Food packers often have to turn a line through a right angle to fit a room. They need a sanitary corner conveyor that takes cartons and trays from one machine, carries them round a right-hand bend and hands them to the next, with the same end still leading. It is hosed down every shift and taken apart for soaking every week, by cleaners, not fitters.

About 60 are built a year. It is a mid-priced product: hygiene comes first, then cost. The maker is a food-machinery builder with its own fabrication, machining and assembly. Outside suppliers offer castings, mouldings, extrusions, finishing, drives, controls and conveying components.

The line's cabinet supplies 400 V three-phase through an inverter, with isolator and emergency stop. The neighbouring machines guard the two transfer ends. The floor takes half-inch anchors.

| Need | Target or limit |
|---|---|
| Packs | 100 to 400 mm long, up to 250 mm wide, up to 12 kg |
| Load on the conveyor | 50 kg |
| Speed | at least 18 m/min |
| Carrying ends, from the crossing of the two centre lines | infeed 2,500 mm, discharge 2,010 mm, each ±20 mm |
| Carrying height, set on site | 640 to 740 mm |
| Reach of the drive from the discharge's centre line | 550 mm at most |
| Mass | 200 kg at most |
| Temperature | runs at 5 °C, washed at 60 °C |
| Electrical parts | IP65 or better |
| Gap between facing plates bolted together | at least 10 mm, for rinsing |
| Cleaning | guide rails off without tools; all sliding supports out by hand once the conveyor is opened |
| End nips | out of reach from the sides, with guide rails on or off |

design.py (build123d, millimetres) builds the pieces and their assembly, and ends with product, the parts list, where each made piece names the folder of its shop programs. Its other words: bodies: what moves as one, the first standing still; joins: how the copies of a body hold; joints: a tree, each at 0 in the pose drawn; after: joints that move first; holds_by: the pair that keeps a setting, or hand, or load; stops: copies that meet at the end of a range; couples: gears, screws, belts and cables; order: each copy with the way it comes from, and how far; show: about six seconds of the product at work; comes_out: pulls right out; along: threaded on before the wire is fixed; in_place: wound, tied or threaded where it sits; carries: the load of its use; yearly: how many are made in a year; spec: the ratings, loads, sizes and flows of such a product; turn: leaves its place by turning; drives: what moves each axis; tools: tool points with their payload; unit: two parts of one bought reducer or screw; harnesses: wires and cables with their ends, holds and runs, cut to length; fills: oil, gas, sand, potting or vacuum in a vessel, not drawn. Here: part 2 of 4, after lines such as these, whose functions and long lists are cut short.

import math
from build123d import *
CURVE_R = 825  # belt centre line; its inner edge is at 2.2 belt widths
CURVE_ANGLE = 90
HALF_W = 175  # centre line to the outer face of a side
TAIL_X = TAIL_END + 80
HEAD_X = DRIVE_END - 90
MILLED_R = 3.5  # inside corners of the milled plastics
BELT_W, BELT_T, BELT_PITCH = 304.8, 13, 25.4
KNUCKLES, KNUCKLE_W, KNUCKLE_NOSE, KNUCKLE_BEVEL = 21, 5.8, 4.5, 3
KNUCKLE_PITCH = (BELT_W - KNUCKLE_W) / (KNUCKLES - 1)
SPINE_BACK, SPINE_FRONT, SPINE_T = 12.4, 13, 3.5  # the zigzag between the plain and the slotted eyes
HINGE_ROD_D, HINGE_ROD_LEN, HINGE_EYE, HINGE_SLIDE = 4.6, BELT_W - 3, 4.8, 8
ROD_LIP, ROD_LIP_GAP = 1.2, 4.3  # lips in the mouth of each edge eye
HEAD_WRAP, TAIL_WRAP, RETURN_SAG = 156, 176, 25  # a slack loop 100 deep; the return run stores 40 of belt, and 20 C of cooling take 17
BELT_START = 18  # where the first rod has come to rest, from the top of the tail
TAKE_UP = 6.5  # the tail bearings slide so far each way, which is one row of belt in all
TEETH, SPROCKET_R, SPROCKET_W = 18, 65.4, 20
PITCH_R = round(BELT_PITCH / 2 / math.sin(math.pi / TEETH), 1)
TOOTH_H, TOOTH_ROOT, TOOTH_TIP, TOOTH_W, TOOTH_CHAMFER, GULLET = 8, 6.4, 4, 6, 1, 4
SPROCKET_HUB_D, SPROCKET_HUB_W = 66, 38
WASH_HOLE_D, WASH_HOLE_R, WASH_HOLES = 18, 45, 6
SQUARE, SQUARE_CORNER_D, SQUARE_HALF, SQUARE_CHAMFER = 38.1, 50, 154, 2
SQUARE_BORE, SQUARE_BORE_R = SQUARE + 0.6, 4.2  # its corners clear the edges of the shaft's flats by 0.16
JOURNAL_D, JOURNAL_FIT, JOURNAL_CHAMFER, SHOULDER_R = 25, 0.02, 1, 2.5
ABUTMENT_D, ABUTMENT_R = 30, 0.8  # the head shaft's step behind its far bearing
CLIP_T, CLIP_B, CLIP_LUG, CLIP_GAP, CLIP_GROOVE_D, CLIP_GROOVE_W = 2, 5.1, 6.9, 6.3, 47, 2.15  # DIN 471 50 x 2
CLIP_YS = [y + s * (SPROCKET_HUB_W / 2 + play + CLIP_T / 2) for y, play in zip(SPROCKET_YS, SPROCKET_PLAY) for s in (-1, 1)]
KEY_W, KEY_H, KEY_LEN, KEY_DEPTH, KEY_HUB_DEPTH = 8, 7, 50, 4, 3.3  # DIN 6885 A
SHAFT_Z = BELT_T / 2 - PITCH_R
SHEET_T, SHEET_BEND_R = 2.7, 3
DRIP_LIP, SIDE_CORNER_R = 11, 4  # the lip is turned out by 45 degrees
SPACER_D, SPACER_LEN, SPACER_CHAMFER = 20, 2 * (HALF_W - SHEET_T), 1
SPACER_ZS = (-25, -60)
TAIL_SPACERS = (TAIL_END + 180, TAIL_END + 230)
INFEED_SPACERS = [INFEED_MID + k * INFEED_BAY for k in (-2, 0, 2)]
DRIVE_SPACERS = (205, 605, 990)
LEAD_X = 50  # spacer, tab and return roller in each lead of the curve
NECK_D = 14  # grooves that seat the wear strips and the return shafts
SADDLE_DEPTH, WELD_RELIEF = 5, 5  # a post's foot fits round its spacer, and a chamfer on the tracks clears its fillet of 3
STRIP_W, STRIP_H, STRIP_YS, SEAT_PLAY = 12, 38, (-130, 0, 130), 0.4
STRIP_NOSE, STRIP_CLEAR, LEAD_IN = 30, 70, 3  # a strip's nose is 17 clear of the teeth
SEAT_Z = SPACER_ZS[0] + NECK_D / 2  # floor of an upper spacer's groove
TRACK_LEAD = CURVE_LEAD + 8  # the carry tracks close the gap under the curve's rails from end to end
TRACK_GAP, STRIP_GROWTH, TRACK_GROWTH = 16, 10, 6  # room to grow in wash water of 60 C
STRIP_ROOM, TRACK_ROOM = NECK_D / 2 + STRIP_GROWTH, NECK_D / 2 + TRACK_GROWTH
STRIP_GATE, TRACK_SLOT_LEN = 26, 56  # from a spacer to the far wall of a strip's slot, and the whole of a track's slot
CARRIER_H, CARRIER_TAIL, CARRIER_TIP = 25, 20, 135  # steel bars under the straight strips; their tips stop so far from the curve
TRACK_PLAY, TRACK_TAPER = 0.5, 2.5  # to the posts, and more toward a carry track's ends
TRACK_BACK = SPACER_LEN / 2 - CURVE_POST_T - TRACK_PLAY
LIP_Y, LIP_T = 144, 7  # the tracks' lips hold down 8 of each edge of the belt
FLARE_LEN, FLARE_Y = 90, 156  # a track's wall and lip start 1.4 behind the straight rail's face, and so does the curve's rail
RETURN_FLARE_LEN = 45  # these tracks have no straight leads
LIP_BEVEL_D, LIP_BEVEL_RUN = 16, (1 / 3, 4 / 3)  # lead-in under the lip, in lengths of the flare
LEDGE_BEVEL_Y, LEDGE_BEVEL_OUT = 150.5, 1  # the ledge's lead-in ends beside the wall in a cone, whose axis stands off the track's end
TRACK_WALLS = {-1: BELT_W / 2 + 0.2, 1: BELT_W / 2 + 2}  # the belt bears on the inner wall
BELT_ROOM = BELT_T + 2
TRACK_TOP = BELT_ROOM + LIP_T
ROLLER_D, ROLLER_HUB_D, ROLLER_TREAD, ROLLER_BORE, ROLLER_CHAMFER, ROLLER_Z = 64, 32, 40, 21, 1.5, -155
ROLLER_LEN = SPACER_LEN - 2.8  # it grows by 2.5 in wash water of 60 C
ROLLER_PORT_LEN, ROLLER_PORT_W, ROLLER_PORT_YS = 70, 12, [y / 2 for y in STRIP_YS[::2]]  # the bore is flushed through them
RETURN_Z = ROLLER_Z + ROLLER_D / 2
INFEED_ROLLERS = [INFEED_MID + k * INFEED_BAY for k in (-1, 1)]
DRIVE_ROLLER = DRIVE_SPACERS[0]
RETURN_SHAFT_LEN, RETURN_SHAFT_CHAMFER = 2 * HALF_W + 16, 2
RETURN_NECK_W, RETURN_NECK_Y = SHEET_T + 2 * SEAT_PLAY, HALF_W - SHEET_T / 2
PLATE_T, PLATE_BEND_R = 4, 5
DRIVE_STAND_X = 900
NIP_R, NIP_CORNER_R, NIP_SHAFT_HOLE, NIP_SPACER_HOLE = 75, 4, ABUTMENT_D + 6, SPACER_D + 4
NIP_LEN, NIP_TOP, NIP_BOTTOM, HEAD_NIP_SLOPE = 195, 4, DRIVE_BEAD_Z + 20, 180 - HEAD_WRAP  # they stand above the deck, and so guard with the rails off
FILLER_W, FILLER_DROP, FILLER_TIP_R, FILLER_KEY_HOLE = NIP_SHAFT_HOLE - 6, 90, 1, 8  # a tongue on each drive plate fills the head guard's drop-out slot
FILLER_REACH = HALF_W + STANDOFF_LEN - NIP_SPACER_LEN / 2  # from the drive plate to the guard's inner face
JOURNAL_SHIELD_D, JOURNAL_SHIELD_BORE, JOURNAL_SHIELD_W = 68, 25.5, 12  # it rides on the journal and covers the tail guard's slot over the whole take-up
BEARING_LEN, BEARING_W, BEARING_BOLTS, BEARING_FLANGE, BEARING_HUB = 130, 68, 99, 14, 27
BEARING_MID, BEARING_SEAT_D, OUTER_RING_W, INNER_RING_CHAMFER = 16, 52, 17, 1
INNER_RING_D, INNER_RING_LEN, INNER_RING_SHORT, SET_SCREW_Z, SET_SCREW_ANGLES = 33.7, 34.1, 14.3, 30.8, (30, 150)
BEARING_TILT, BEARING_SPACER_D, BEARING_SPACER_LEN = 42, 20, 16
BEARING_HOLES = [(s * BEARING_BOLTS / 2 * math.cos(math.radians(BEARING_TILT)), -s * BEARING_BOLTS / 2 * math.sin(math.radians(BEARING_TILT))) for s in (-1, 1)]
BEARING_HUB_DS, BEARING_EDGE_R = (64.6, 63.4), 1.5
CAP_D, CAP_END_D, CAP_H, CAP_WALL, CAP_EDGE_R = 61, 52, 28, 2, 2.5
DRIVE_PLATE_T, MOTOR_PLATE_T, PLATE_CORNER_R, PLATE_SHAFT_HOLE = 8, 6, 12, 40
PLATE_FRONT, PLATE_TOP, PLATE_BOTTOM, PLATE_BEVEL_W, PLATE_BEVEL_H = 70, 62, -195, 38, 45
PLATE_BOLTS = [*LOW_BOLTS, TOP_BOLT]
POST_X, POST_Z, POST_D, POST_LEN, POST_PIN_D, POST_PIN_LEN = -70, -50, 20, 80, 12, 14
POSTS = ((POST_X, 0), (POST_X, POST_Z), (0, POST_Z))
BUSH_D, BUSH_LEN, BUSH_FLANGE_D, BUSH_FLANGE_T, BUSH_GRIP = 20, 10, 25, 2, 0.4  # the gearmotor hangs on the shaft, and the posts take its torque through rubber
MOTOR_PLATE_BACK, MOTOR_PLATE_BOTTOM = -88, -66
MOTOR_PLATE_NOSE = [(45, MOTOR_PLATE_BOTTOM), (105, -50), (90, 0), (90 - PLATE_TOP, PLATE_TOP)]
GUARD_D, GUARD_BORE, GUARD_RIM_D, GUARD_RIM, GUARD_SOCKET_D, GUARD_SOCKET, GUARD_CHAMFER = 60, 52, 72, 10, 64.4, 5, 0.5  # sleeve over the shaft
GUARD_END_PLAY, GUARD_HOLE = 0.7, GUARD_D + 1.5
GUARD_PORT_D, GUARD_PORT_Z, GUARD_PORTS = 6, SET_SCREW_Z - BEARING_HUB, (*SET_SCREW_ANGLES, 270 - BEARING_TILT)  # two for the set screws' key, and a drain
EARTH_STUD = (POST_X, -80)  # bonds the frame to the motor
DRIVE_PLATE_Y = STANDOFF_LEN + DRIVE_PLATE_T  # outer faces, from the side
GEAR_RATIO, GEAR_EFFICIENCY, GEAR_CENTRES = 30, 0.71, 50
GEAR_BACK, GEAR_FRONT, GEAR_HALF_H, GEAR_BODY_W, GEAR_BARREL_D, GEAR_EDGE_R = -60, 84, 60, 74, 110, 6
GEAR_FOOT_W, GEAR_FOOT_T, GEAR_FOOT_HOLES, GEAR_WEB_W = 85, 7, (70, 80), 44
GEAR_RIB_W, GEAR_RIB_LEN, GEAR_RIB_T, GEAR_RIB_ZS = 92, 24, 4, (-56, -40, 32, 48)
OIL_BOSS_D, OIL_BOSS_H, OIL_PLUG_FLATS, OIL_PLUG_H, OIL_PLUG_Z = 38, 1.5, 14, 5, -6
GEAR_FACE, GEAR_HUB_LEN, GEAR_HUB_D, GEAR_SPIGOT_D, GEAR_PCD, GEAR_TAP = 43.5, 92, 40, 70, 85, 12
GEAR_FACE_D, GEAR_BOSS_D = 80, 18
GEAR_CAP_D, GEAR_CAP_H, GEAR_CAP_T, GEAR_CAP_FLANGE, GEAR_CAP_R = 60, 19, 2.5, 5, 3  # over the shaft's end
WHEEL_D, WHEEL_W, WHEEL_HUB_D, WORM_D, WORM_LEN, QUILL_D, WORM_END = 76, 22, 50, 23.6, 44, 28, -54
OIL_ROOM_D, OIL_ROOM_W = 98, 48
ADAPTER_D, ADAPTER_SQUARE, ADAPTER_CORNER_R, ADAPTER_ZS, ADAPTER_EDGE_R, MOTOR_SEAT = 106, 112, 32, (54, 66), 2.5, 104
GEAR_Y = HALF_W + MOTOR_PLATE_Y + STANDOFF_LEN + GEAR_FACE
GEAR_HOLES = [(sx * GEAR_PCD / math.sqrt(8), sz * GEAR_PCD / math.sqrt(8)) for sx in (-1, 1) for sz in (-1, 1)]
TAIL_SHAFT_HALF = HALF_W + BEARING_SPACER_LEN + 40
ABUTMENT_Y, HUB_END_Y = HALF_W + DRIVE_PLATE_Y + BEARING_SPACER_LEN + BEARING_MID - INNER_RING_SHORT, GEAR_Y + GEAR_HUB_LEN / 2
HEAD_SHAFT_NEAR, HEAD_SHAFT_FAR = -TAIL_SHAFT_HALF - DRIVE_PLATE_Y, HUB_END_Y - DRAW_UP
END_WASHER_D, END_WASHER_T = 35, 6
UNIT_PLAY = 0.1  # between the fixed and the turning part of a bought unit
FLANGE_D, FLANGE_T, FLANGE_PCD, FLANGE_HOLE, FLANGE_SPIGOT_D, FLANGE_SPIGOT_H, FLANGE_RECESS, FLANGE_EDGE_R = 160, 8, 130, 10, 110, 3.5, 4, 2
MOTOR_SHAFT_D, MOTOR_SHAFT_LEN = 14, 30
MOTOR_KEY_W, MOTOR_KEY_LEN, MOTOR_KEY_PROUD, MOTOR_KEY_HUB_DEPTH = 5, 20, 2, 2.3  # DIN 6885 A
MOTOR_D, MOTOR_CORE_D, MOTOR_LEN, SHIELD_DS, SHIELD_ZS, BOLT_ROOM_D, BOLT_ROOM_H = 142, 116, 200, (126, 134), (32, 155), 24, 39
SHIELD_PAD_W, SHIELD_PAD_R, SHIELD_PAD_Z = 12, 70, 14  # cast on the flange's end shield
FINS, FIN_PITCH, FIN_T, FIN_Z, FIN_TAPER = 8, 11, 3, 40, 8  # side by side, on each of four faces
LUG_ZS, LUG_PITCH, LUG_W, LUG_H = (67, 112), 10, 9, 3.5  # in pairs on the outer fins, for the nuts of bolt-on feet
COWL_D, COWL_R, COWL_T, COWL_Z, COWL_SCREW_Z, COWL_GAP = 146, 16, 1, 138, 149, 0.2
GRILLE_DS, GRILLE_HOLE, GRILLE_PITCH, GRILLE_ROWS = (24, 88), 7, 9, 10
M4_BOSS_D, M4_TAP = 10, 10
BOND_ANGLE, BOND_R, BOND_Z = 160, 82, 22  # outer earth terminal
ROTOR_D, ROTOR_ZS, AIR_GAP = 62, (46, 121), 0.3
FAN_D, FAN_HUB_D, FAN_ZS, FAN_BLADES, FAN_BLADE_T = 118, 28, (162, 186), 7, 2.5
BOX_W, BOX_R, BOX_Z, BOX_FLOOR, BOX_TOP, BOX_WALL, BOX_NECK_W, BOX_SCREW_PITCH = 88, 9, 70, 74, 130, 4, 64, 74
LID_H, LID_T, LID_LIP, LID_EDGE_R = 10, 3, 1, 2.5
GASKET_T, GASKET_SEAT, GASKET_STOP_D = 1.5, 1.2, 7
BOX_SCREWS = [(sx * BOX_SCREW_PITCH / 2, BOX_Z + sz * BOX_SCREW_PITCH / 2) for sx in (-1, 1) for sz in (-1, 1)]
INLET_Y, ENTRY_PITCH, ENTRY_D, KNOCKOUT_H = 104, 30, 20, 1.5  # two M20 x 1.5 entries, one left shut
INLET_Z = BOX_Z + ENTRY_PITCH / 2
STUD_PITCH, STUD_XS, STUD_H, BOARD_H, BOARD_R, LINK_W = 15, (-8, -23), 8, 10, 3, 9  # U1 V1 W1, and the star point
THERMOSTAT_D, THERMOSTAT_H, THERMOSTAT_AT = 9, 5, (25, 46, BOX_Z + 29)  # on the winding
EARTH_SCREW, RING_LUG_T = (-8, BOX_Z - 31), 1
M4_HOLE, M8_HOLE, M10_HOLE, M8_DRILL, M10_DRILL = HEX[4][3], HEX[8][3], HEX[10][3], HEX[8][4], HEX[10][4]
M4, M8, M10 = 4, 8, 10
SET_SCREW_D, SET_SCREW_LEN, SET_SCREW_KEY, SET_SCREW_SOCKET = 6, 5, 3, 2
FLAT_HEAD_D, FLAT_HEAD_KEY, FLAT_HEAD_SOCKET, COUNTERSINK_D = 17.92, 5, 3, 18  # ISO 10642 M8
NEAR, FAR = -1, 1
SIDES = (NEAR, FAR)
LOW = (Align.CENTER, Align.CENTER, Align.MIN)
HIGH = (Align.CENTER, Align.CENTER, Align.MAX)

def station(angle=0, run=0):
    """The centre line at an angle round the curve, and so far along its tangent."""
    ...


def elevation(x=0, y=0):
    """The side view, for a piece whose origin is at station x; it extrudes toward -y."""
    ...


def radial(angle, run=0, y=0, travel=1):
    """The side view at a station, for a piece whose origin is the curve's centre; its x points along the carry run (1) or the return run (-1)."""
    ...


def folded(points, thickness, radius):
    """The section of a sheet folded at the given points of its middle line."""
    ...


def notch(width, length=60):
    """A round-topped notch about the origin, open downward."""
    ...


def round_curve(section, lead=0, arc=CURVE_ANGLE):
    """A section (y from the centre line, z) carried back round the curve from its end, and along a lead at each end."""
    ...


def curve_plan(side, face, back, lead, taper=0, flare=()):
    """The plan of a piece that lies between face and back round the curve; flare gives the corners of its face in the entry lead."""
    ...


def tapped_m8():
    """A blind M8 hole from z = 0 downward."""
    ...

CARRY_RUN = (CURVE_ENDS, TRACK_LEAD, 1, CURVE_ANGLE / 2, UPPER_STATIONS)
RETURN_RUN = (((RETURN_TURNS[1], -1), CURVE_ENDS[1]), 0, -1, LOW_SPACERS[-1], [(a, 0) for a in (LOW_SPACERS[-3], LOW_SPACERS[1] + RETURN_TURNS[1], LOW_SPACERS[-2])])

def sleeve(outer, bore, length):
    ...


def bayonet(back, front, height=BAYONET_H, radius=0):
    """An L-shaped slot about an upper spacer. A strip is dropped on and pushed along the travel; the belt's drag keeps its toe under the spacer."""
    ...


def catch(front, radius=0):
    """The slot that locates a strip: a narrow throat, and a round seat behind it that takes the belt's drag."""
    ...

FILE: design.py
def wear_strip(start, end, nose, anchor, hooked, passed=()):
    """A strip on edge from station start to end. It is caught on a spacer near its nose, and so grows away from the sprocket."""
    with BuildPart() as strip:
        with BuildSketch(elevation(start)) as outline:
            with Locations((start, 0)):
                Rectangle(end - start, STRIP_H, align=(Align.MIN, Align.MAX))
            chamfer(outline.vertices().group_by(Axis.Y)[0].sort_by(Axis.X)[nose], STRIP_NOSE)
            chamfer(outline.vertices().group_by(Axis.Y)[-1], LEAD_IN)
            with Locations((anchor, 0)):
                add(catch(STRIP_GATE, MILLED_R), mode=Mode.SUBTRACT)
            with Locations([(x, 0) for x in hooked]):
                add(bayonet(STRIP_ROOM, STRIP_GATE, radius=MILLED_R), mode=Mode.SUBTRACT)
            for x in passed:
                with Locations((x + STRIP_GATE, SEAT_Z)):
                    RectangleRounded(STRIP_GATE + STRIP_GROWTH, STRIP_H, MILLED_R, align=Align.MAX, mode=Mode.SUBTRACT)
        extrude(amount=STRIP_W / 2, both=True)
    return strip.part


def make_infeed_wear_strip():
    return wear_strip(TAIL_X + STRIP_CLEAR, -TRACK_LEAD - TRACK_GAP, 0, TAIL_SPACERS[1], INFEED_SPACERS, TAIL_SPACERS[:1])


DRIVE_RUNGS = (*DRIVE_SPACERS[:-1], DRIVE_STAND_X)


def make_drive_wear_strip():
    return wear_strip(TRACK_LEAD + TRACK_GAP, HEAD_X - STRIP_CLEAR, -1, DRIVE_SPACERS[-1], DRIVE_RUNGS)


def carrier(start, end, spacers):
    """A bar on edge under a wear strip, saddled on the lower spacers; its origin is at deck height, at start."""
    with BuildPart() as bar:
        with BuildSketch(elevation(start)):
            with Locations((start, -STRIP_H)):
                RectangleRounded(end - start, CARRIER_H, SIDE_CORNER_R, align=(Align.MIN, Align.MAX))
            with Locations([(x, SPACER_ZS[1] - SEAT_PLAY / 2) for x in spacers]):
                add(notch(SPACER_D + SEAT_PLAY), mode=Mode.SUBTRACT)
        extrude(amount=PLATE_T / 2, both=True)
    return bar.part


def make_infeed_carrier():
    return carrier(INFEED_SPACERS[0] - CARRIER_TAIL, -CARRIER_TIP, INFEED_SPACERS)


def make_drive_carrier():
    return carrier(CARRIER_TIP, DRIVE_RUNGS[-1] + CARRIER_TAIL, DRIVE_RUNGS)


def way_section(points, side=FAR):
    with BuildSketch(mode=Mode.PRIVATE) as section:
        with BuildLine():
            Polyline([(side * y, z) for y, z in points], close=True)
        make_face()
    return section.sketch


def curve_way(section, ends, lead, travel, anchor, hooked):
    """A strip or track of the curve, its running face at z = 0, caught on one spacer and hooked under the others."""
    with BuildPart() as bar:
        add(round_curve(section, lead, ends[1][0] - ends[0][0]))
        with BuildSketch(*[Rot(0, 0, -angle) * Pos(way * (lead + LEDGE_BEVEL_OUT), CURVE_R) for angle, way in ends]):  # lead-ins
            SlotCenterToCenter(2 * LEDGE_BEVEL_Y, 2 * (LEAD_IN + LEDGE_BEVEL_OUT), rotation=90)
        extrude(amount=-LEAD_IN - LEDGE_BEVEL_OUT / 2, taper=45, mode=Mode.SUBTRACT)
        with BuildSketch(radial(anchor, travel=travel)):
            add(catch(TRACK_SLOT_LEN))
        with BuildSketch(*[radial(*s, travel=travel) for s in hooked]):
            add(bayonet(TRACK_ROOM, TRACK_SLOT_LEN - TRACK_ROOM))
        extrude(amount=HALF_W, both=True, mode=Mode.SUBTRACT)
    return bar.part


def make_curve_carry_strip():
    return curve_way(way_section([(-STRIP_W / 2, -STRIP_H), (STRIP_W / 2, -STRIP_H), (STRIP_W / 2, 0), (-STRIP_W / 2, 0)]), *CARRY_RUN)


LEDGE_UNDER = SPACER_ZS[0] + SPACER_D / 2  # from a track's running face to the top of the spacers
FOOT_YS = (STRIP_YS[-1] - STRIP_W / 2, STRIP_YS[-1] + STRIP_W / 2)  # the flanks of a track's foot


def track_section(side):
    """A channel round the belt's edge, on a foot in the spacers' grooves."""
    wall, (a, b) = TRACK_WALLS[side], FOOT_YS
    return way_section([(a, -STRIP_H), (b, -STRIP_H), (b, LEDGE_UNDER), (TRACK_BACK, LEDGE_UNDER), (TRACK_BACK, TRACK_TOP), (LIP_Y, TRACK_TOP), (LIP_Y, BELT_ROOM), (wall, BELT_ROOM), (wall, 0), (a, 0)], side)


def flare_angle(length):
    return math.degrees(math.atan2(FLARE_Y - LIP_Y, length))


def track(side, flare_len, ends, lead, *seating):
    """Wall and lip are flared at both ends, to steer the belt's edge in and under."""
    flare = [(0, 0), (0, FLARE_Y), (2 * flare_len, 2 * LIP_Y - FLARE_Y), (2 * flare_len, 0)]
    bevel = [(Location((0, FLARE_Y), -flare_angle(flare_len)) * Pos(share * flare_len, LEAD_IN - LIP_BEVEL_D / 2)).position for share in LIP_BEVEL_RUN]
    with BuildPart() as bar:
        add(curve_way(track_section(side), ends, lead, *seating))
        for angle, way in ends:
            with BuildSketch(Rot(0, 0, -angle) * Pos(0, CURVE_R)):
                add(way_section([(lead - back, side * y) for back, y in flare], way))
            extrude(amount=STRIP_H, mode=Mode.SUBTRACT)
            with BuildSketch(Rot(0, 0, -angle) * Pos(0, CURVE_R, BELT_ROOM)):
                first, last = (Vector(way * (lead - p.X), side * p.Y) for p in bevel)
                SlotCenterPoint((first + last) / 2, last, LIP_BEVEL_D)
            extrude(amount=LEAD_IN + 1, taper=45, mode=Mode.SUBTRACT)
    return bar.part


def carry_track_plan(side):
    return curve_plan(side, FOOT_YS[0], TRACK_BACK, TRACK_LEAD, TRACK_TAPER)


def carry_track(side):
    relief = way_section([(TRACK_BACK - WELD_RELIEF - 1, LEDGE_UNDER - 1), (TRACK_BACK + 1, LEDGE_UNDER - 1), (TRACK_BACK + 1, LEDGE_UNDER + WELD_RELIEF + 1)], side)
    with BuildPart() as bar:
        add(track(side, FLARE_LEN, *CARRY_RUN))
        extrude(carry_track_plan(side), 2 * STRIP_H, both=True, mode=Mode.INTERSECT)
        add(round_curve(relief, TRACK_LEAD), mode=Mode.SUBTRACT)  # clears the fillets at the posts' feet
    return bar.part


def make_carry_track_inner():
    return carry_track(NEAR)


def make_carry_track_outer():
    return carry_track(FAR)


def make_return_track_inner():
    """One of two like halves. It is unhooked by hand, drawn into the straight beside it and let down through the open underside."""
    return track(NEAR, RETURN_FLARE_LEN, *RETURN_RUN)


def make_return_track_outer():
    return track(FAR, RETURN_FLARE_LEN, *RETURN_RUN)


def make_return_roller():
    with BuildPart() as roller:
        with Locations([(0, 0, y) for y in STRIP_YS]):
            Cylinder(ROLLER_D / 2, ROLLER_TREAD)
        chamfer(roller.edges().filter_by(GeomType.CIRCLE), ROLLER_CHAMFER)
        Cylinder(ROLLER_HUB_D / 2, ROLLER_LEN)
        Hole(ROLLER_BORE / 2)
        with BuildSketch(Plane.XZ):
            with Locations([(0, y) for y in ROLLER_PORT_YS]):
                SlotOverall(ROLLER_PORT_LEN, ROLLER_PORT_W, rotation=90)
        extrude(amount=ROLLER_HUB_D, both=True, mode=Mode.SUBTRACT)
    return roller.part


def make_return_shaft():
    with BuildPart() as shaft:
        Cylinder(SPACER_D / 2, RETURN_SHAFT_LEN)
        chamfer(shaft.edges().filter_by(GeomType.CIRCLE), RETURN_SHAFT_CHAMFER)
        with Locations([(0, 0, s * RETURN_NECK_Y) for s in SIDES]):  # necks that drop into the keyholes
            Cylinder(SPACER_D, RETURN_NECK_W, mode=Mode.SUBTRACT)
            Cylinder(NECK_D / 2, RETURN_NECK_W)
    return shaft.part


# ---------------------------------------------------------------- shafts and sprockets


def square_shaft(near, far, abutment=None):
    """A square bar along z with turned corners, circlip grooves and a journal at each end; the far one may be stepped at an abutment."""
    with BuildPart(mode=Mode.PRIVATE) as shaft:
        Cylinder(SQUARE_CORNER_D / 2, 2 * SQUARE_HALF)
        chamfer(shaft.edges().filter_by(GeomType.CIRCLE), SQUARE_CHAMFER)
        with Locations([(0, 0, y) for y in CLIP_YS]):
            Cylinder(SQUARE_CORNER_D, CLIP_GROOVE_W, mode=Mode.SUBTRACT)
            Cylinder(CLIP_GROOVE_D / 2, CLIP_GROOVE_W)
        Box(SQUARE, SQUARE, 2 * SQUARE_HALF, mode=Mode.INTERSECT)
        with Locations((0, 0, near)):
            Cylinder((JOURNAL_D - JOURNAL_FIT) / 2, far - near, align=LOW)  # 25 h7, for 205 inserts
        if abutment:
            Cylinder(ABUTMENT_D / 2, abutment, align=LOW)
            fillet(shaft.edges().filter_by(GeomType.CIRCLE).group_by(Axis.Z)[-2].sort_by(SortBy.RADIUS)[0], ABUTMENT_R)
        fillet(shaft.edges().filter_by(lambda rim: rim.is_closed and math.isclose(abs(rim.center().Z), SQUARE_HALF)), SHOULDER_R)
        rims = shaft.edges().filter_by(GeomType.CIRCLE).sort_by(Axis.Z)
        chamfer([rims[0], rims[-1]], JOURNAL_CHAMFER)
    return shaft.part


def make_tail_shaft():
    return square_shaft(-TAIL_SHAFT_HALF, TAIL_SHAFT_HALF)


def make_head_shaft():
    with BuildPart() as shaft:
        add(square_shaft(HEAD_SHAFT_NEAR, HEAD_SHAFT_FAR, ABUTMENT_Y))
        with BuildSketch(Plane.YZ.offset(JOURNAL_D / 2 - KEY_DEPTH)):  # keyed shaft 25
            with Locations((0, GEAR_Y)):
                SlotOverall(KEY_LEN, KEY_W, rotation=90)
        extrude(amount=KEY_H, mode=Mode.SUBTRACT)
        with Locations((0, 0, HEAD_SHAFT_FAR)):
            add(tapped_m8(), mode=Mode.SUBTRACT)
    return shaft.part


def sprocket_outline():
    """Teeth that push on the hinge eyes, with round-cornered gullets between them."""
    root, tip = TOOTH_ROOT / 2, TOOTH_TIP / 2
    with BuildSketch(mode=Mode.PRIVATE) as outline:
        Circle(SPROCKET_R - GULLET)
        with PolarLocations(SPROCKET_R, TEETH):
            Polygon((-TOOTH_H, -root), (TOOTH_H / 2, -root), (TOOTH_H, -tip), (TOOTH_H, tip), (TOOTH_H / 2, root), (-TOOTH_H, root), align=None)
        fillet(outline.vertices().sort_by_distance((0, 0, 0))[:2 * TEETH], MILLED_R)
    return outline.sketch


def make_sprocket():
    with BuildPart() as sprocket:
        Cylinder(SPROCKET_R + TOOTH_H, TOOTH_W, rotation=(0, 0, 180 / TEETH))
        chamfer(sprocket.edges().filter_by(GeomType.CIRCLE), TOOTH_CHAMFER)
        Cylinder(SPROCKET_R, SPROCKET_W, rotation=(0, 0, 180 / TEETH))  # the belt lies on these shoulders
        Cylinder(SPROCKET_HUB_D / 2, SPROCKET_HUB_W)
        extrude(sprocket_outline(), SPROCKET_HUB_W, both=True, mode=Mode.INTERSECT)
        with BuildSketch():
            RectangleRounded(SQUARE_BORE, SQUARE_BORE, SQUARE_BORE_R)
            with PolarLocations(WASH_HOLE_R, WASH_HOLES):
                Circle(WASH_HOLE_D / 2)
        extrude(amount=SPROCKET_HUB_W, both=True, mode=Mode.SUBTRACT)
    return sprocket.part


def make_circlip():
    inner = CLIP_GROOVE_D / 2
    with BuildPart() as clip:
        with BuildSketch():
            with Locations((0, 0.2 * CLIP_B)):
                Circle(inner + 0.8 * CLIP_B)
            with Locations([(s * CLIP_GAP, -inner - CLIP_LUG / 2 + 0.5) for s in SIDES]):
                RectangleRounded(CLIP_GAP, CLIP_LUG, 1)
                Circle(1.25, mode=Mode.SUBTRACT)
            Circle(inner, mode=Mode.SUBTRACT)
            Rectangle(CLIP_GAP, 2 * inner, align=(Align.CENTER, Align.MAX), mode=Mode.SUBTRACT)
        extrude(amount=CLIP_T / 2, both=True)
    return clip.part


def make_key():
    with BuildPart() as key:
        with BuildSketch(Plane.YZ):
            SlotOverall(KEY_LEN, KEY_W, rotation=90)
        extrude(amount=KEY_H)
    return key.part


# ---------------------------------------------------------------- nip guards


def nip_guard_outline(slope=0):
    """A round nose about the shaft's axis, and a lower edge that follows the return run toward +x."""
    start = 180 - math.degrees(math.asin((NIP_TOP - SHAFT_Z) / NIP_R))
    with BuildSketch(mode=Mode.PRIVATE) as outline:
        with BuildLine():
            nose = CenterArc((0, 0), NIP_R, start, 270 - slope - start)
            under = PolarLine(nose @ 1, NIP_LEN - (nose @ 1).X, -slope, length_mode=LengthMode.HORIZONTAL)
            Polyline(under @ 1, (NIP_LEN, NIP_TOP - SHAFT_Z), nose @ 0)
        make_face()
        Rectangle(3 * NIP_LEN, 2 * (SHAFT_Z - NIP_BOTTOM), mode=Mode.INTERSECT)  # clear of the side's vee
        fillet(outline.vertices().group_by(Axis.X)[-1].sort_by(Axis.Y)[0], PLATE_CORNER_R)
        fillet(outline.vertices().group_by(Axis.Y)[-1], NIP_CORNER_R)
    return outline.sketch


def make_tail_nip_guard():
    """It is bolted on the lower spacers; the journal and the upper spacers pass through it."""
    with BuildPart() as guard:
        with BuildSketch(elevation()):
            add(nip_guard_outline())
            SlotCenterToCenter(2 * TAKE_UP, NIP_SHAFT_HOLE, mode=Mode.SUBTRACT)
            for z, hole in zip(SPACER_ZS, (NIP_SPACER_HOLE, M8_HOLE)):
                with Locations([(x - TAIL_X, z - SHAFT_Z) for x in TAIL_SPACERS]):
                    Circle(hole / 2, mode=Mode.SUBTRACT)
        extrude(amount=SHEET_T / 2, both=True)
    return guard.part


def make_journal_shield():
    return sleeve(JOURNAL_SHIELD_D, JOURNAL_SHIELD_BORE, JOURNAL_SHIELD_W)


def head_nip_outline():
    with BuildSketch(mode=Mode.PRIVATE) as outline:
        mirror(nip_guard_outline(HEAD_NIP_SLOPE), Plane.YZ)
    return outline.sketch


def make_head_nip_guard():
    """It stands up beside the belt's edge, and stays on when the rails are off or the head shaft is dropped."""
    with BuildPart() as guard:
        with BuildSketch(elevation()) as outline:
            add(head_nip_outline())
            add(notch(NIP_SHAFT_HOLE, 2 * NIP_R), mode=Mode.SUBTRACT)
            fillet(outline.vertices().sort_by_distance((0, -FILLER_DROP, 0))[:2], NIP_CORNER_R)
            with Locations([(DRIVE_SPACERS[-1] - HEAD_X, z - SHAFT_Z) for z in SPACER_ZS]):
                Circle(M8_HOLE / 2, mode=Mode.SUBTRACT)
        extrude(amount=SHEET_T / 2, both=True)
    return guard.part


def make_slot_filler():
    """Its foot is welded to a drive plate at y = 0, so it goes in and out with the head, and cannot be left off."""
    mid = PLATE_T / 2 - FILLER_REACH
    with BuildPart() as filler:
        extrude(Plane.YZ * folded([(0, -FILLER_DROP), (mid, -FILLER_DROP), (mid, 0)], PLATE_T, PLATE_BEND_R), FILLER_W / 2, both=True)
        with BuildSketch(elevation()):
            Circle(NIP_SHAFT_HOLE / 2)
            with Locations(POSTS[-1]):  # lets the key through to the screw of the motor post below the shaft
                Circle(FILLER_KEY_HOLE / 2)
        extrude(amount=FILLER_REACH, mode=Mode.SUBTRACT)
        fillet(filler.edges().filter_by(Axis.Y).group_by(Axis.Z)[-1], FILLER_TIP_R)
    return filler.part


# ---------------------------------------------------------------- belt

OUTER_ARC = (CURVE_R + BELT_W / 2) * math.radians(CURVE_ANGLE)  # the outer edge keeps its pitch in the curve


def along_belt(u):
    """The station that lies u along the belt's outer edge from the start of the curve."""
    arc = min(max(u, 0), OUTER_ARC)
    return station(CURVE_ANGLE * arc / OUTER_ARC, u - arc)


def belt_line():
    """The line of the hinge rods, unrolled: carry run, head, slack loop, return run and tail.

    Each span has the length of belt that a millimetre of it takes, negative if it is drawn against the travel."""
    head, low = OUTER_ARC + HEAD_X, RETURN_Z + BELT_T / 2
    crests = [(OUTER_ARC + DRIVE_ROLLER, -LEAD_X), *((x, x) for x in reversed(INFEED_ROLLERS))]
    flats = [Line((a + BELT_PITCH, low), (b - BELT_PITCH, low)) for a, b in crests]
    head_wrap = CenterArc((head, SHAFT_Z), PITCH_R, 90, -HEAD_WRAP)
    tail_wrap = CenterArc((TAIL_X, SHAFT_Z), PITCH_R, 90, TAIL_WRAP)
    chord = TEETH * BELT_PITCH / (2 * math.pi * PITCH_R)
    spans = [(Line((TAIL_X, BELT_T / 2), head_wrap @ 0), 1), (head_wrap, chord), (TangentArc(head_wrap @ 1, flats[0] @ 0, tangent=head_wrap % 1), 1), (flats[0], 1)]
    for a, b in zip(flats, flats[1:]):
        spans += [(SagittaArc(a @ 1, b @ 0, RETURN_SAG), 1), (b, 1)]
    return spans + [(TangentArc(tail_wrap @ 1, flats[-1] @ 1, tangent=tail_wrap % 1), -1), (tail_wrap, -chord)]


BELT_SPANS = belt_line()
BELT_LEN = sum(span.length * abs(rate) for span, rate in BELT_SPANS)
BELT_ROWS = round(BELT_LEN / BELT_PITCH)
ROW_STEP = BELT_LEN / BELT_ROWS


def rod_point(row):
    s = BELT_START + row % BELT_ROWS * ROW_STEP
    for span, rate in BELT_SPANS:
        length = span.length * abs(rate)
        if s <= length:
            return span @ (s / length if rate > 0 else 1 - s / length)
        s -= length


def row_place(row):
    a, b = rod_point(row), rod_point(row + 1)
    return along_belt(a.X) * Pos(0, 0, a.Y) * Rot(0, -math.degrees(math.atan2(b.Y - a.Y, b.X - a.X)), 0)


def tooth_phase(s):
    """The turn of a shaft that sets its teeth in the belt's windows, s along the belt from the top of the tail."""
    window = (SPINE_BACK + BELT_PITCH - KNUCKLE_NOSE) / 2
    return (BELT_START + window - s) / ROW_STEP % 1 * 360 / TEETH - 90


def belt_module():
    """One row: plain eyes on the rod at x = 0, and slotted eyes that let the next rod close up in the curve.

    The rod runs on into both edge links. Lips in their mouths keep it in; it is pushed through them with a punch."""
    gap = KNUCKLE_PITCH / 2 - KNUCKLE_W
    with BuildPart() as module:
        for nose, root, count in ((-KNUCKLE_NOSE, SPINE_BACK, KNUCKLES), (BELT_PITCH + KNUCKLE_NOSE, SPINE_FRONT, KNUCKLES - 1)):
            with BuildSketch(*[Plane.XZ.offset((k - (count - 1) / 2) * KNUCKLE_PITCH) for k in range(count)]) as link:
                with Locations(((nose + root) / 2, 0)):
                    Rectangle(abs(nose - root), BELT_T)
                chamfer(link.vertices().group_by(Axis.X)[0 if nose < root else -1], KNUCKLE_BEVEL)  # faceted noses and eyes
            extrude(amount=KNUCKLE_W / 2, both=True)
        with BuildSketch(Plane.XZ):
            Rectangle(HINGE_EYE, HINGE_EYE)
            with Locations((BELT_PITCH - HINGE_SLIDE / 2, 0)):
                Rectangle(HINGE_EYE + HINGE_SLIDE, HINGE_EYE)
        extrude(amount=BELT_W / 2 - ROD_LIP, both=True, mode=Mode.SUBTRACT)
        Box(HINGE_EYE, BELT_W, ROD_LIP_GAP, mode=Mode.SUBTRACT)
        with BuildSketch():
            with Locations([(0, k * KNUCKLE_PITCH + KNUCKLE_W - BELT_W / 2) for k in range(KNUCKLES - 1)]):
                Polygon((SPINE_BACK - SPINE_T, 0), (SPINE_BACK, 0), (SPINE_FRONT + SPINE_T, gap), (SPINE_FRONT, gap), align=None)
            mirror(about=Plane.XZ)
        extrude(amount=BELT_T / 2, both=True)
    return module.part


def make_belt():
    module, rod = belt_module(), Cylinder(HINGE_ROD_D / 2, HINGE_ROD_LEN, rotation=(90, 0, 0))
    return Compound([piece.moved(row_place(row)) for row in range(BELT_ROWS) for piece in (module.solid(), rod.solid())])


# ---------------------------------------------------------------- bearings


def make_bearing_housing():
    with BuildPart() as housing:
        end_r = (BEARING_LEN - BEARING_BOLTS) / 2
        sine = (BEARING_W / 2 - end_r) / (BEARING_BOLTS / 2)
        cosine = math.sqrt(1 - sine**2)
        flank = [(BEARING_BOLTS / 2 + end_r * sine, end_r * cosine), (BEARING_W / 2 * sine, BEARING_W / 2 * cosine)]
        with BuildSketch():
            with BuildLine():
                RadiusArc((BEARING_LEN / 2, 0), flank[0], -end_r)
                Line(*flank)
                RadiusArc(flank[1], (0, BEARING_W / 2), -BEARING_W / 2)
                mirror(about=Plane.YZ)
                mirror(about=Plane.XZ)
            make_face()
        extrude(amount=BEARING_FLANGE)
        fillet(housing.edges().group_by(Axis.Z)[-1], BEARING_EDGE_R)
        with Locations((0, 0, BEARING_FLANGE)):
            Cone(BEARING_HUB_DS[0] / 2, BEARING_HUB_DS[1] / 2, BEARING_HUB - BEARING_FLANGE, align=LOW)
        with Locations((0, 0, BEARING_MID)):
            Sphere(BEARING_SEAT_D / 2 + 0.02, mode=Mode.SUBTRACT)  # the insert swivels in this seat
        with GridLocations(BEARING_BOLTS, 0, 2, 1):
            Hole(M10_HOLE / 2)
    return housing.part


def make_bearing_outer_ring():
    with BuildPart() as outer:
        with Locations((0, 0, BEARING_MID)):
            Sphere(BEARING_SEAT_D / 2)
            Cylinder(BEARING_SEAT_D, OUTER_RING_W, mode=Mode.INTERSECT)
        Hole((INNER_RING_D + UNIT_PLAY) / 2)
    return outer.part


def make_bearing_inner_ring():
    with BuildPart() as inner:
        with Locations((0, 0, BEARING_MID - INNER_RING_SHORT)):
            Cylinder(INNER_RING_D / 2, INNER_RING_LEN, align=LOW)
        Hole(JOURNAL_D / 2)
        chamfer(inner.edges().filter_by(GeomType.CIRCLE).group_by(SortBy.RADIUS)[0], INNER_RING_CHAMFER)
        with Locations([Pos(0, 0, SET_SCREW_Z) * Rot(0, 0, a) * Rot(0, 90, 0) for a in SET_SCREW_ANGLES]):
            Cylinder(SET_SCREW_D / 2, INNER_RING_D, align=LOW, mode=Mode.SUBTRACT)
    return inner.part


def make_bearing_cap():
    with BuildPart() as cap:
        Cone(CAP_D / 2, CAP_END_D / 2, CAP_H, align=LOW)
        fillet(cap.edges().sort_by(Axis.Z)[-1], CAP_EDGE_R)
        Cone(CAP_D / 2 - CAP_WALL, CAP_END_D / 2 - CAP_WALL, CAP_H - CAP_WALL, align=LOW, mode=Mode.SUBTRACT)
    return cap.part

# ---------------------------------------------------------------- drop-out plates and motor mount


def head_plate(back, bottom, nose, thickness, bore, m8_holes):
    """A plate about the head shaft's axis; nose is its front edge, from the bottom up."""
    with BuildPart() as plate:
        with BuildSketch(elevation()) as outline:
            Polygon((back, bottom), *nose, (back + PLATE_BEVEL_W, PLATE_TOP), (back, PLATE_TOP - PLATE_BEVEL_H), align=None)
            fillet(outline.vertices(), PLATE_CORNER_R)
            Circle(bore / 2, mode=Mode.SUBTRACT)
            with Locations(m8_holes):
                Circle(M8_HOLE / 2, mode=Mode.SUBTRACT)
        extrude(amount=thickness)
    return plate.part


def drive_plate(back):
    """Nothing but the slot filler stands out of its inner face, so that it passes the side's drip lip as the head drops out."""
    nose = [(PLATE_FRONT, PLATE_BOTTOM), (PLATE_FRONT, PLATE_TOP - PLATE_BEVEL_H), (PLATE_FRONT - PLATE_BEVEL_W, PLATE_TOP)]
    with BuildPart() as plate:
        add(head_plate(back, PLATE_BOTTOM, nose, DRIVE_PLATE_T, PLATE_SHAFT_HOLE, PLATE_BOLTS))
        with Locations(elevation()), Locations(BEARING_HOLES):  # UCFL205 frame, tapped M10
            Hole(M10 / 2)
    return plate.part


def make_drive_plate_near():
    return drive_plate(-PLATE_FRONT)


def make_drive_plate_far():
    with BuildPart() as plate:
        add(drive_plate(MOTOR_PLATE_BACK))
        with Locations(elevation(y=-DRIVE_PLATE_T)), Locations(*POSTS, EARTH_STUD):
            CounterSinkHole(M8_HOLE / 2, COUNTERSINK_D / 2, counter_sink_angle=90)
    return plate.part


def make_motor_plate():
    """The gearbox's torque arm."""
    with BuildPart() as plate:
        add(head_plate(MOTOR_PLATE_BACK, MOTOR_PLATE_BOTTOM, MOTOR_PLATE_NOSE, MOTOR_PLATE_T, GUARD_HOLE, GEAR_HOLES))  # tapped circle of worm box 050
        with Locations(elevation()), Locations(*POSTS):
            Hole(BUSH_D / 2)
    return plate.part


def make_torque_bush():
    with BuildPart() as bush:
        Cylinder(BUSH_FLANGE_D / 2, BUSH_FLANGE_T, align=LOW)
        Cylinder((BUSH_D + BUSH_GRIP) / 2, BUSH_LEN, align=LOW)
        Hole((POST_PIN_D - BUSH_GRIP) / 2)
    return bush.part


GUARD_Y = DRIVE_PLATE_Y + BEARING_SPACER_LEN + BEARING_HUB
GUARD_END = GEAR_Y - GEAR_HUB_LEN / 2 - GUARD_END_PLAY - HALF_W - GUARD_Y


def make_shaft_guard():
    """A sleeve from a socket over the bearing's hub, through the motor plate, up to the gearbox."""
    rim, waist, bore, socket = GUARD_RIM_D / 2, GUARD_D / 2, GUARD_BORE / 2, GUARD_SOCKET_D / 2
    with BuildPart() as guard:
        with BuildSketch(Plane.XZ) as section:
            Polygon((bore, 0), (socket, 0), (socket, -GUARD_SOCKET), (rim, -GUARD_SOCKET), (rim, GUARD_RIM), (waist, GUARD_RIM), (waist, GUARD_END), (bore, GUARD_END), align=None)
            ends = section.vertices().group_by(Axis.Y)
            chamfer([ends[0].sort_by(Axis.X)[-1], ends[-1].sort_by(Axis.X)[-1]], GUARD_CHAMFER)
        revolve(axis=Axis.Z)
        with Locations([Pos(0, 0, GUARD_PORT_Z) * Rot(0, 0, a) * Rot(0, 90, 0) for a in GUARD_PORTS]):
            Cylinder(GUARD_PORT_D / 2, GUARD_RIM_D, align=LOW, mode=Mode.SUBTRACT)
    return guard.part


# ---------------------------------------------------------------- gearmotor: the output axis is y, the worm stands upright


def gearbox_face():
    with BuildSketch(mode=Mode.PRIVATE) as face:
        Circle(GEAR_FACE_D / 2)
        with Locations(GEAR_HOLES):
            Circle(GEAR_BOSS_D / 2)
    return face.sketch


def b5_flange():
    """IEC 71 B5, seated on z = 0."""
    with BuildPart(mode=Mode.PRIVATE) as flange:
        Cylinder(FLANGE_D / 2, FLANGE_T, align=LOW)
        fillet(flange.edges().sort_by(Axis.Z)[-1], FLANGE_EDGE_R)
        with PolarLocations(FLANGE_PCD / 2, 4, 45):
            Hole(FLANGE_HOLE / 2)
    return flange.part


def make_gearbox_housing():
    with BuildPart() as barrel:  # round the wheel
        Cylinder(GEAR_BARREL_D / 2, GEAR_BODY_W, rotation=(90, 0, 0))
        fillet(barrel.edges().filter_by(GeomType.CIRCLE), GEAR_EDGE_R)
    with BuildPart() as adapter:
        with BuildSketch(Plane.XY.offset(ADAPTER_ZS[0])):
            RectangleRounded(ADAPTER_SQUARE, ADAPTER_SQUARE, ADAPTER_CORNER_R)
        extrude(amount=ADAPTER_ZS[1] - ADAPTER_ZS[0])
        fillet(adapter.faces().filter_by(Axis.Z).edges(), ADAPTER_EDGE_R)
        with Locations(Location((0, 0, MOTOR_SEAT), (180, 0, 0))):  # IEC 71 B5 input
            Cylinder(ADAPTER_D / 2, MOTOR_SEAT - ADAPTER_ZS[1], align=LOW)
            add(b5_flange())
            Cylinder(FLANGE_SPIGOT_D / 2, FLANGE_RECESS, align=LOW, mode=Mode.SUBTRACT)
    with BuildPart() as housing:
        with BuildSketch():  # the worm's case, and the web back to the foot
            with Locations((GEAR_CENTRES, 0)):
                RectangleRounded(2 * (GEAR_FRONT - GEAR_CENTRES), GEAR_BODY_W - 2 * GEAR_RIB_T, GEAR_EDGE_R)
            with Locations((GEAR_BACK, 0)):
                Rectangle(GEAR_CENTRES - GEAR_BACK, GEAR_WEB_W, align=(Align.MIN, Align.CENTER))
        extrude(amount=GEAR_HALF_H, both=True)
        add(barrel.part)
        with BuildSketch(Plane.YZ.offset(GEAR_BACK)):
            RectangleRounded(GEAR_FOOT_W, 2 * GEAR_HALF_H, GEAR_EDGE_R)
            with GridLocations(*GEAR_FOOT_HOLES, 2, 2):
                Circle(M8_HOLE / 2, mode=Mode.SUBTRACT)
        with BuildSketch(Plane.YZ.offset(GEAR_FRONT - GEAR_FOOT_T)):
            RectangleRounded(GEAR_BODY_W + GEAR_RIB_T, 2 * GEAR_HALF_H, GEAR_EDGE_R)
        extrude(amount=GEAR_FOOT_T)
        with BuildSketch(*[Plane.XY.offset(z) for z in GEAR_RIB_ZS]):
            with Locations((GEAR_FRONT, 0)):
                RectangleRounded(GEAR_RIB_LEN, GEAR_RIB_W, GEAR_RIB_T, align=(Align.MAX, Align.CENTER))
        extrude(amount=GEAR_RIB_T / 2, both=True)
        with Locations(Location((GEAR_FRONT, 0, OIL_PLUG_Z), (0, 90, 0))):
            Cylinder(OIL_BOSS_D / 2, OIL_BOSS_H, align=LOW)
            add(hexagon(OIL_PLUG_FLATS, OIL_PLUG_H))
        extrude(Plane.XZ * gearbox_face(), GEAR_FACE, both=True)  # side faces of worm box 050
        Cylinder(GEAR_SPIGOT_D / 2, GEAR_HUB_LEN, rotation=(90, 0, 0))
        with Locations((GEAR_CENTRES, 0)):
            add(adapter.part)
        with Locations((GEAR_CENTRES, 0, WORM_END - UNIT_PLAY)):
            Cylinder((QUILL_D + UNIT_PLAY) / 2, MOTOR_SEAT - WORM_END, align=LOW, mode=Mode.SUBTRACT)
        Cylinder((GEAR_HUB_D + UNIT_PLAY) / 2, GEAR_HUB_LEN, rotation=(90, 0, 0), mode=Mode.SUBTRACT)
        Cylinder(OIL_ROOM_D / 2, OIL_ROOM_W, rotation=(90, 0, 0), mode=Mode.SUBTRACT)
        with BuildSketch(Plane.XZ.offset(GEAR_FACE), Plane.XZ.offset(-GEAR_FACE)):
            with Locations(GEAR_HOLES):
                Circle(M8 / 2)
        extrude(amount=GEAR_TAP, both=True, mode=Mode.SUBTRACT)
    return housing.part


def make_gearbox_hollow_shaft():
    with BuildPart() as shaft:
        Cylinder(GEAR_HUB_D / 2, GEAR_HUB_LEN)
        Cylinder(WHEEL_HUB_D / 2, OIL_ROOM_W - 2 * UNIT_PLAY)
        Cylinder(WHEEL_D / 2, WHEEL_W)  # bronze wheel
        Hole(JOURNAL_D / 2)
        Box(JOURNAL_D / 2 + KEY_HUB_DEPTH, KEY_W, GEAR_HUB_LEN, align=(Align.MIN, Align.CENTER, Align.CENTER), mode=Mode.SUBTRACT)  # keyed hub 25
    return shaft.part


def make_gearbox_worm():
    with BuildPart() as worm:
        with Locations((0, 0, WORM_END)):
            Cylinder(QUILL_D / 2, MOTOR_SEAT - FLANGE_RECESS - SEAT_PLAY - WORM_END, align=LOW)
        Cylinder(QUILL_D, WORM_LEN, mode=Mode.SUBTRACT)
        Cylinder(WORM_D / 2, WORM_LEN)
        with BuildSketch(Plane.XY.offset(MOTOR_SEAT)):  # keyed hub 14
            Circle(MOTOR_SHAFT_D / 2)
            Rectangle(MOTOR_SHAFT_D / 2 + MOTOR_KEY_HUB_DEPTH, MOTOR_KEY_W, align=(Align.MIN, Align.CENTER))
        extrude(amount=-MOTOR_SHAFT_LEN - UNIT_PLAY, mode=Mode.SUBTRACT)
    return worm.part


def make_gearbox_cap():
    with BuildPart() as cap:
        Cylinder(GEAR_CAP_D / 2, GEAR_CAP_H, align=LOW)
        fillet(cap.edges().sort_by(Axis.Z)[-1], GEAR_CAP_R)
        extrude(gearbox_face(), GEAR_CAP_FLANGE)
        Cylinder((GEAR_SPIGOT_D + SEAT_PLAY) / 2, GEAR_HUB_LEN / 2 - GEAR_FACE + SEAT_PLAY, align=LOW, mode=Mode.SUBTRACT)
        Cylinder(GEAR_CAP_D / 2 - GEAR_CAP_T, GEAR_CAP_H - GEAR_CAP_T, align=LOW, mode=Mode.SUBTRACT)
        with Locations(GEAR_HOLES):
            Hole(M8_HOLE / 2)
    return cap.part


def make_end_washer():
    return sleeve(END_WASHER_D, M8_HOLE, END_WASHER_T)


def box_plane(y):
    """The terminal box seen from its lid; it extrudes toward the motor."""
    return Plane.XZ.offset(-y)


def box_outline(grow=0, boss=0):
    """The terminal box's outline, grown all round, less a boss at each screw."""
    with BuildSketch(mode=Mode.PRIVATE) as outline:
        with Locations((0, BOX_Z)):
            RectangleRounded(BOX_W + 2 * grow, BOX_W + 2 * grow, BOX_R + grow)
        if boss:
            with Locations(BOX_SCREWS):
                Circle(boss / 2, mode=Mode.SUBTRACT)
    return outline.sketch


COWL_SCREWS = [place * Pos(0, 0, COWL_SCREW_Z) * Rot(0, 90, 0) for place in PolarLocations(COWL_D / 2, 4)]
COWL_BOSSES = [place * Pos(0, 0, -COWL_T - COWL_GAP) for place in COWL_SCREWS]
BOND_BOSS = Rot(0, 0, BOND_ANGLE) * Pos(BOND_R, 0, BOND_Z) * Rot(0, 90, 0)
INLET = Location((BOX_W / 2, INLET_Y, INLET_Z), (0, 90, 0))
SIGNAL_INLET = Location((-BOX_W / 2, INLET_Y, INLET_Z), (0, -90, 0))  # the thermostat's own entry
ENTRIES = (INLET, SIGNAL_INLET)


def motor_fins():
    """Fins on four faces, with lugs on the outer two of each."""
    root, rim = MOTOR_CORE_D / 2 - FIN_T, MOTOR_D / 2
    with BuildPart(mode=Mode.PRIVATE) as fins:
        with BuildSketch(Plane.XZ, Plane.YZ):
            with GridLocations(FIN_PITCH, 0, FINS, 1):
                Rectangle(FIN_T, MOTOR_LEN, align=(Align.CENTER, Align.MIN))
            with Locations([(0, z) for z in LUG_ZS]):
                with GridLocations((FINS - 1) * FIN_PITCH, LUG_PITCH, 2, 2):
                    Rectangle(LUG_W, LUG_H)
        extrude(amount=COWL_D / 2, both=True)
        with BuildSketch(Plane.XZ):
            Polygon((root, FIN_Z), (rim - FIN_TAPER, FIN_Z), (rim, FIN_Z + FIN_TAPER), (rim, COWL_Z), (root, COWL_Z), align=None)
        revolve(axis=Axis.Z, mode=Mode.INTERSECT)
    return fins.part


def make_motor_housing():
    core, rim, fins = MOTOR_CORE_D / 2, MOTOR_D / 2, motor_fins()
    with BuildPart() as housing:
        with BuildSketch(Plane.XZ):  # spigot, end shields and stator frame
            Polygon((0, -FLANGE_SPIGOT_H), (FLANGE_SPIGOT_D / 2, -FLANGE_SPIGOT_H), (FLANGE_SPIGOT_D / 2, FLANGE_T), (SHIELD_DS[0] / 2, FLANGE_T), (SHIELD_DS[1] / 2, SHIELD_ZS[0]),
                    (rim - FIN_TAPER, FIN_Z), (core, FIN_Z), (core, SHIELD_ZS[1]), (0, SHIELD_ZS[1]), align=None)
        revolve(axis=Axis.Z)
        add(b5_flange())
        with BuildSketch(Plane.XZ):
            with Locations((0, SHIELD_PAD_Z)):
                RectangleRounded(SHIELD_PAD_W, FIN_Z - SHIELD_PAD_Z, FIN_T, align=(Align.CENTER, Align.MIN))
        extrude(amount=SHIELD_PAD_R)
        with Locations(*COWL_BOSSES, BOND_BOSS):
            Cylinder(M4_BOSS_D / 2, BOND_R - core, align=HIGH)
            Cylinder(M4 / 2, M4_TAP, align=HIGH, mode=Mode.SUBTRACT)
        extrude(box_plane(BOX_TOP) * box_outline(), BOX_TOP - BOX_FLOOR + BOX_WALL)
        with BuildSketch(box_plane(BOX_FLOOR)):  # its neck
            with Locations((0, BOX_Z + (BOX_W - BOX_NECK_W) / 2 - BOX_WALL)):
                RectangleRounded(BOX_NECK_W, BOX_NECK_W, BOX_WALL)
        extrude(amount=BOX_FLOOR / 2)
        extrude(box_plane(BOX_TOP) * box_outline(-BOX_WALL, M4_BOSS_D), BOX_TOP - BOX_FLOOR, mode=Mode.SUBTRACT)
        with BuildSketch(box_plane(BOX_TOP)):
            with Locations(BOX_SCREWS):
                Circle(M4 / 2)
        extrude(amount=M4_TAP, mode=Mode.SUBTRACT)
        with BuildSketch(box_plane(BOX_FLOOR)):  # earth boss
            with Locations(EARTH_SCREW):
                Circle(M4_BOSS_D / 2)
                Circle(M4 / 2, mode=Mode.SUBTRACT)
        extrude(amount=-BOARD_H)
        with Locations(Pos(0, 0, -ENTRY_PITCH) * INLET):
            Cylinder(ENTRY_D / 2, KNOCKOUT_H, align=LOW)
        with Locations(*ENTRIES):
            Cylinder(ENTRY_D / 2, BOX_WALL, align=HIGH, mode=Mode.SUBTRACT)
        Hole((MOTOR_SHAFT_D + UNIT_PLAY) / 2)
        with Locations((0, 0, sum(ROTOR_ZS) / 2)):
            Cylinder(ROTOR_D / 2 + AIR_GAP, ROTOR_ZS[1] - ROTOR_ZS[0] + 2 * UNIT_PLAY, mode=Mode.SUBTRACT)
        add(fins)
        with Locations((0, 0, FLANGE_T)):
            with PolarLocations(FLANGE_PCD / 2, 4, 45):
                Cylinder(BOLT_ROOM_D / 2, BOLT_ROOM_H, align=LOW, mode=Mode.SUBTRACT)
        with Locations(Location(THERMOSTAT_AT, (-90, 0, 0))):
            Cylinder(THERMOSTAT_D / 2, BOX_FLOOR - THERMOSTAT_AT[1], align=LOW, mode=Mode.SUBTRACT)
    return housing.part


def make_motor_rotor():
    with BuildPart() as rotor:
        with Locations((0, 0, -MOTOR_SHAFT_LEN)):
            Cylinder(MOTOR_SHAFT_D / 2, MOTOR_SHAFT_LEN + FAN_ZS[1], align=LOW)
        with Locations((MOTOR_SHAFT_D / 2, 0, -(MOTOR_SHAFT_LEN + FLANGE_RECESS) / 2)):
            Box(2 * MOTOR_KEY_PROUD, MOTOR_KEY_W, MOTOR_KEY_LEN)
        with Locations((0, 0, ROTOR_ZS[0])):
            Cylinder(ROTOR_D / 2, ROTOR_ZS[1] - ROTOR_ZS[0], align=LOW)
        with BuildSketch(Plane.XY.offset(FAN_ZS[0])):
            Circle(FAN_HUB_D / 2)
            with PolarLocations(FAN_D / 4, FAN_BLADES):
                Rectangle(FAN_D / 2, FAN_BLADE_T)
        extrude(amount=FAN_ZS[1] - FAN_ZS[0])
    return rotor.part


def make_motor_cowl():
    grid = GridLocations(GRILLE_PITCH, GRILLE_PITCH, GRILLE_ROWS, GRILLE_ROWS).local_locations
    with BuildPart() as cowl:
        with Locations((0, 0, COWL_Z)):
            Cylinder(COWL_D / 2, MOTOR_LEN - COWL_Z, rotation=(0, 0, 45), align=LOW)
        fillet(cowl.edges().sort_by(Axis.Z)[-1], COWL_R)
        offset(amount=-COWL_T, openings=cowl.faces().sort_by(Axis.Z)[0])
        with BuildSketch(Plane.XY.offset(MOTOR_LEN)):
            with Locations([p for p in grid if GRILLE_DS[0] < 2 * p.position.length < GRILLE_DS[1]]):
                Rectangle(GRILLE_HOLE, GRILLE_HOLE)
        extrude(amount=-COWL_T, mode=Mode.SUBTRACT)
        with Locations(COWL_SCREWS):
            Cylinder(M4_HOLE / 2, 2 * COWL_T, align=HIGH, mode=Mode.SUBTRACT)
    return cowl.part


def make_terminal_lid():
    with BuildPart() as lid:
        extrude(box_plane(BOX_TOP) * box_outline(LID_LIP), -LID_H)
        fillet(lid.edges().group_by(Axis.Y)[-1], LID_EDGE_R)
        extrude(box_plane(BOX_TOP) * box_outline(-BOX_WALL, M4_BOSS_D), LID_T - LID_H, mode=Mode.SUBTRACT)
        extrude(box_plane(BOX_TOP) * box_outline(boss=GASKET_STOP_D), -GASKET_SEAT, mode=Mode.SUBTRACT)
        with BuildSketch(box_plane(BOX_TOP)):
            with Locations(BOX_SCREWS):
                Circle(M4_HOLE / 2)
        extrude(amount=-LID_H, mode=Mode.SUBTRACT)
    return lid.part


def make_lid_gasket():
    with BuildPart() as gasket:
        with BuildSketch(box_plane(BOX_TOP)):
            add(box_outline(boss=GASKET_STOP_D))
            add(box_outline(-BOX_WALL, M4_BOSS_D), mode=Mode.SUBTRACT)  # it also rings each screw
        extrude(amount=-GASKET_T)
    return gasket.part
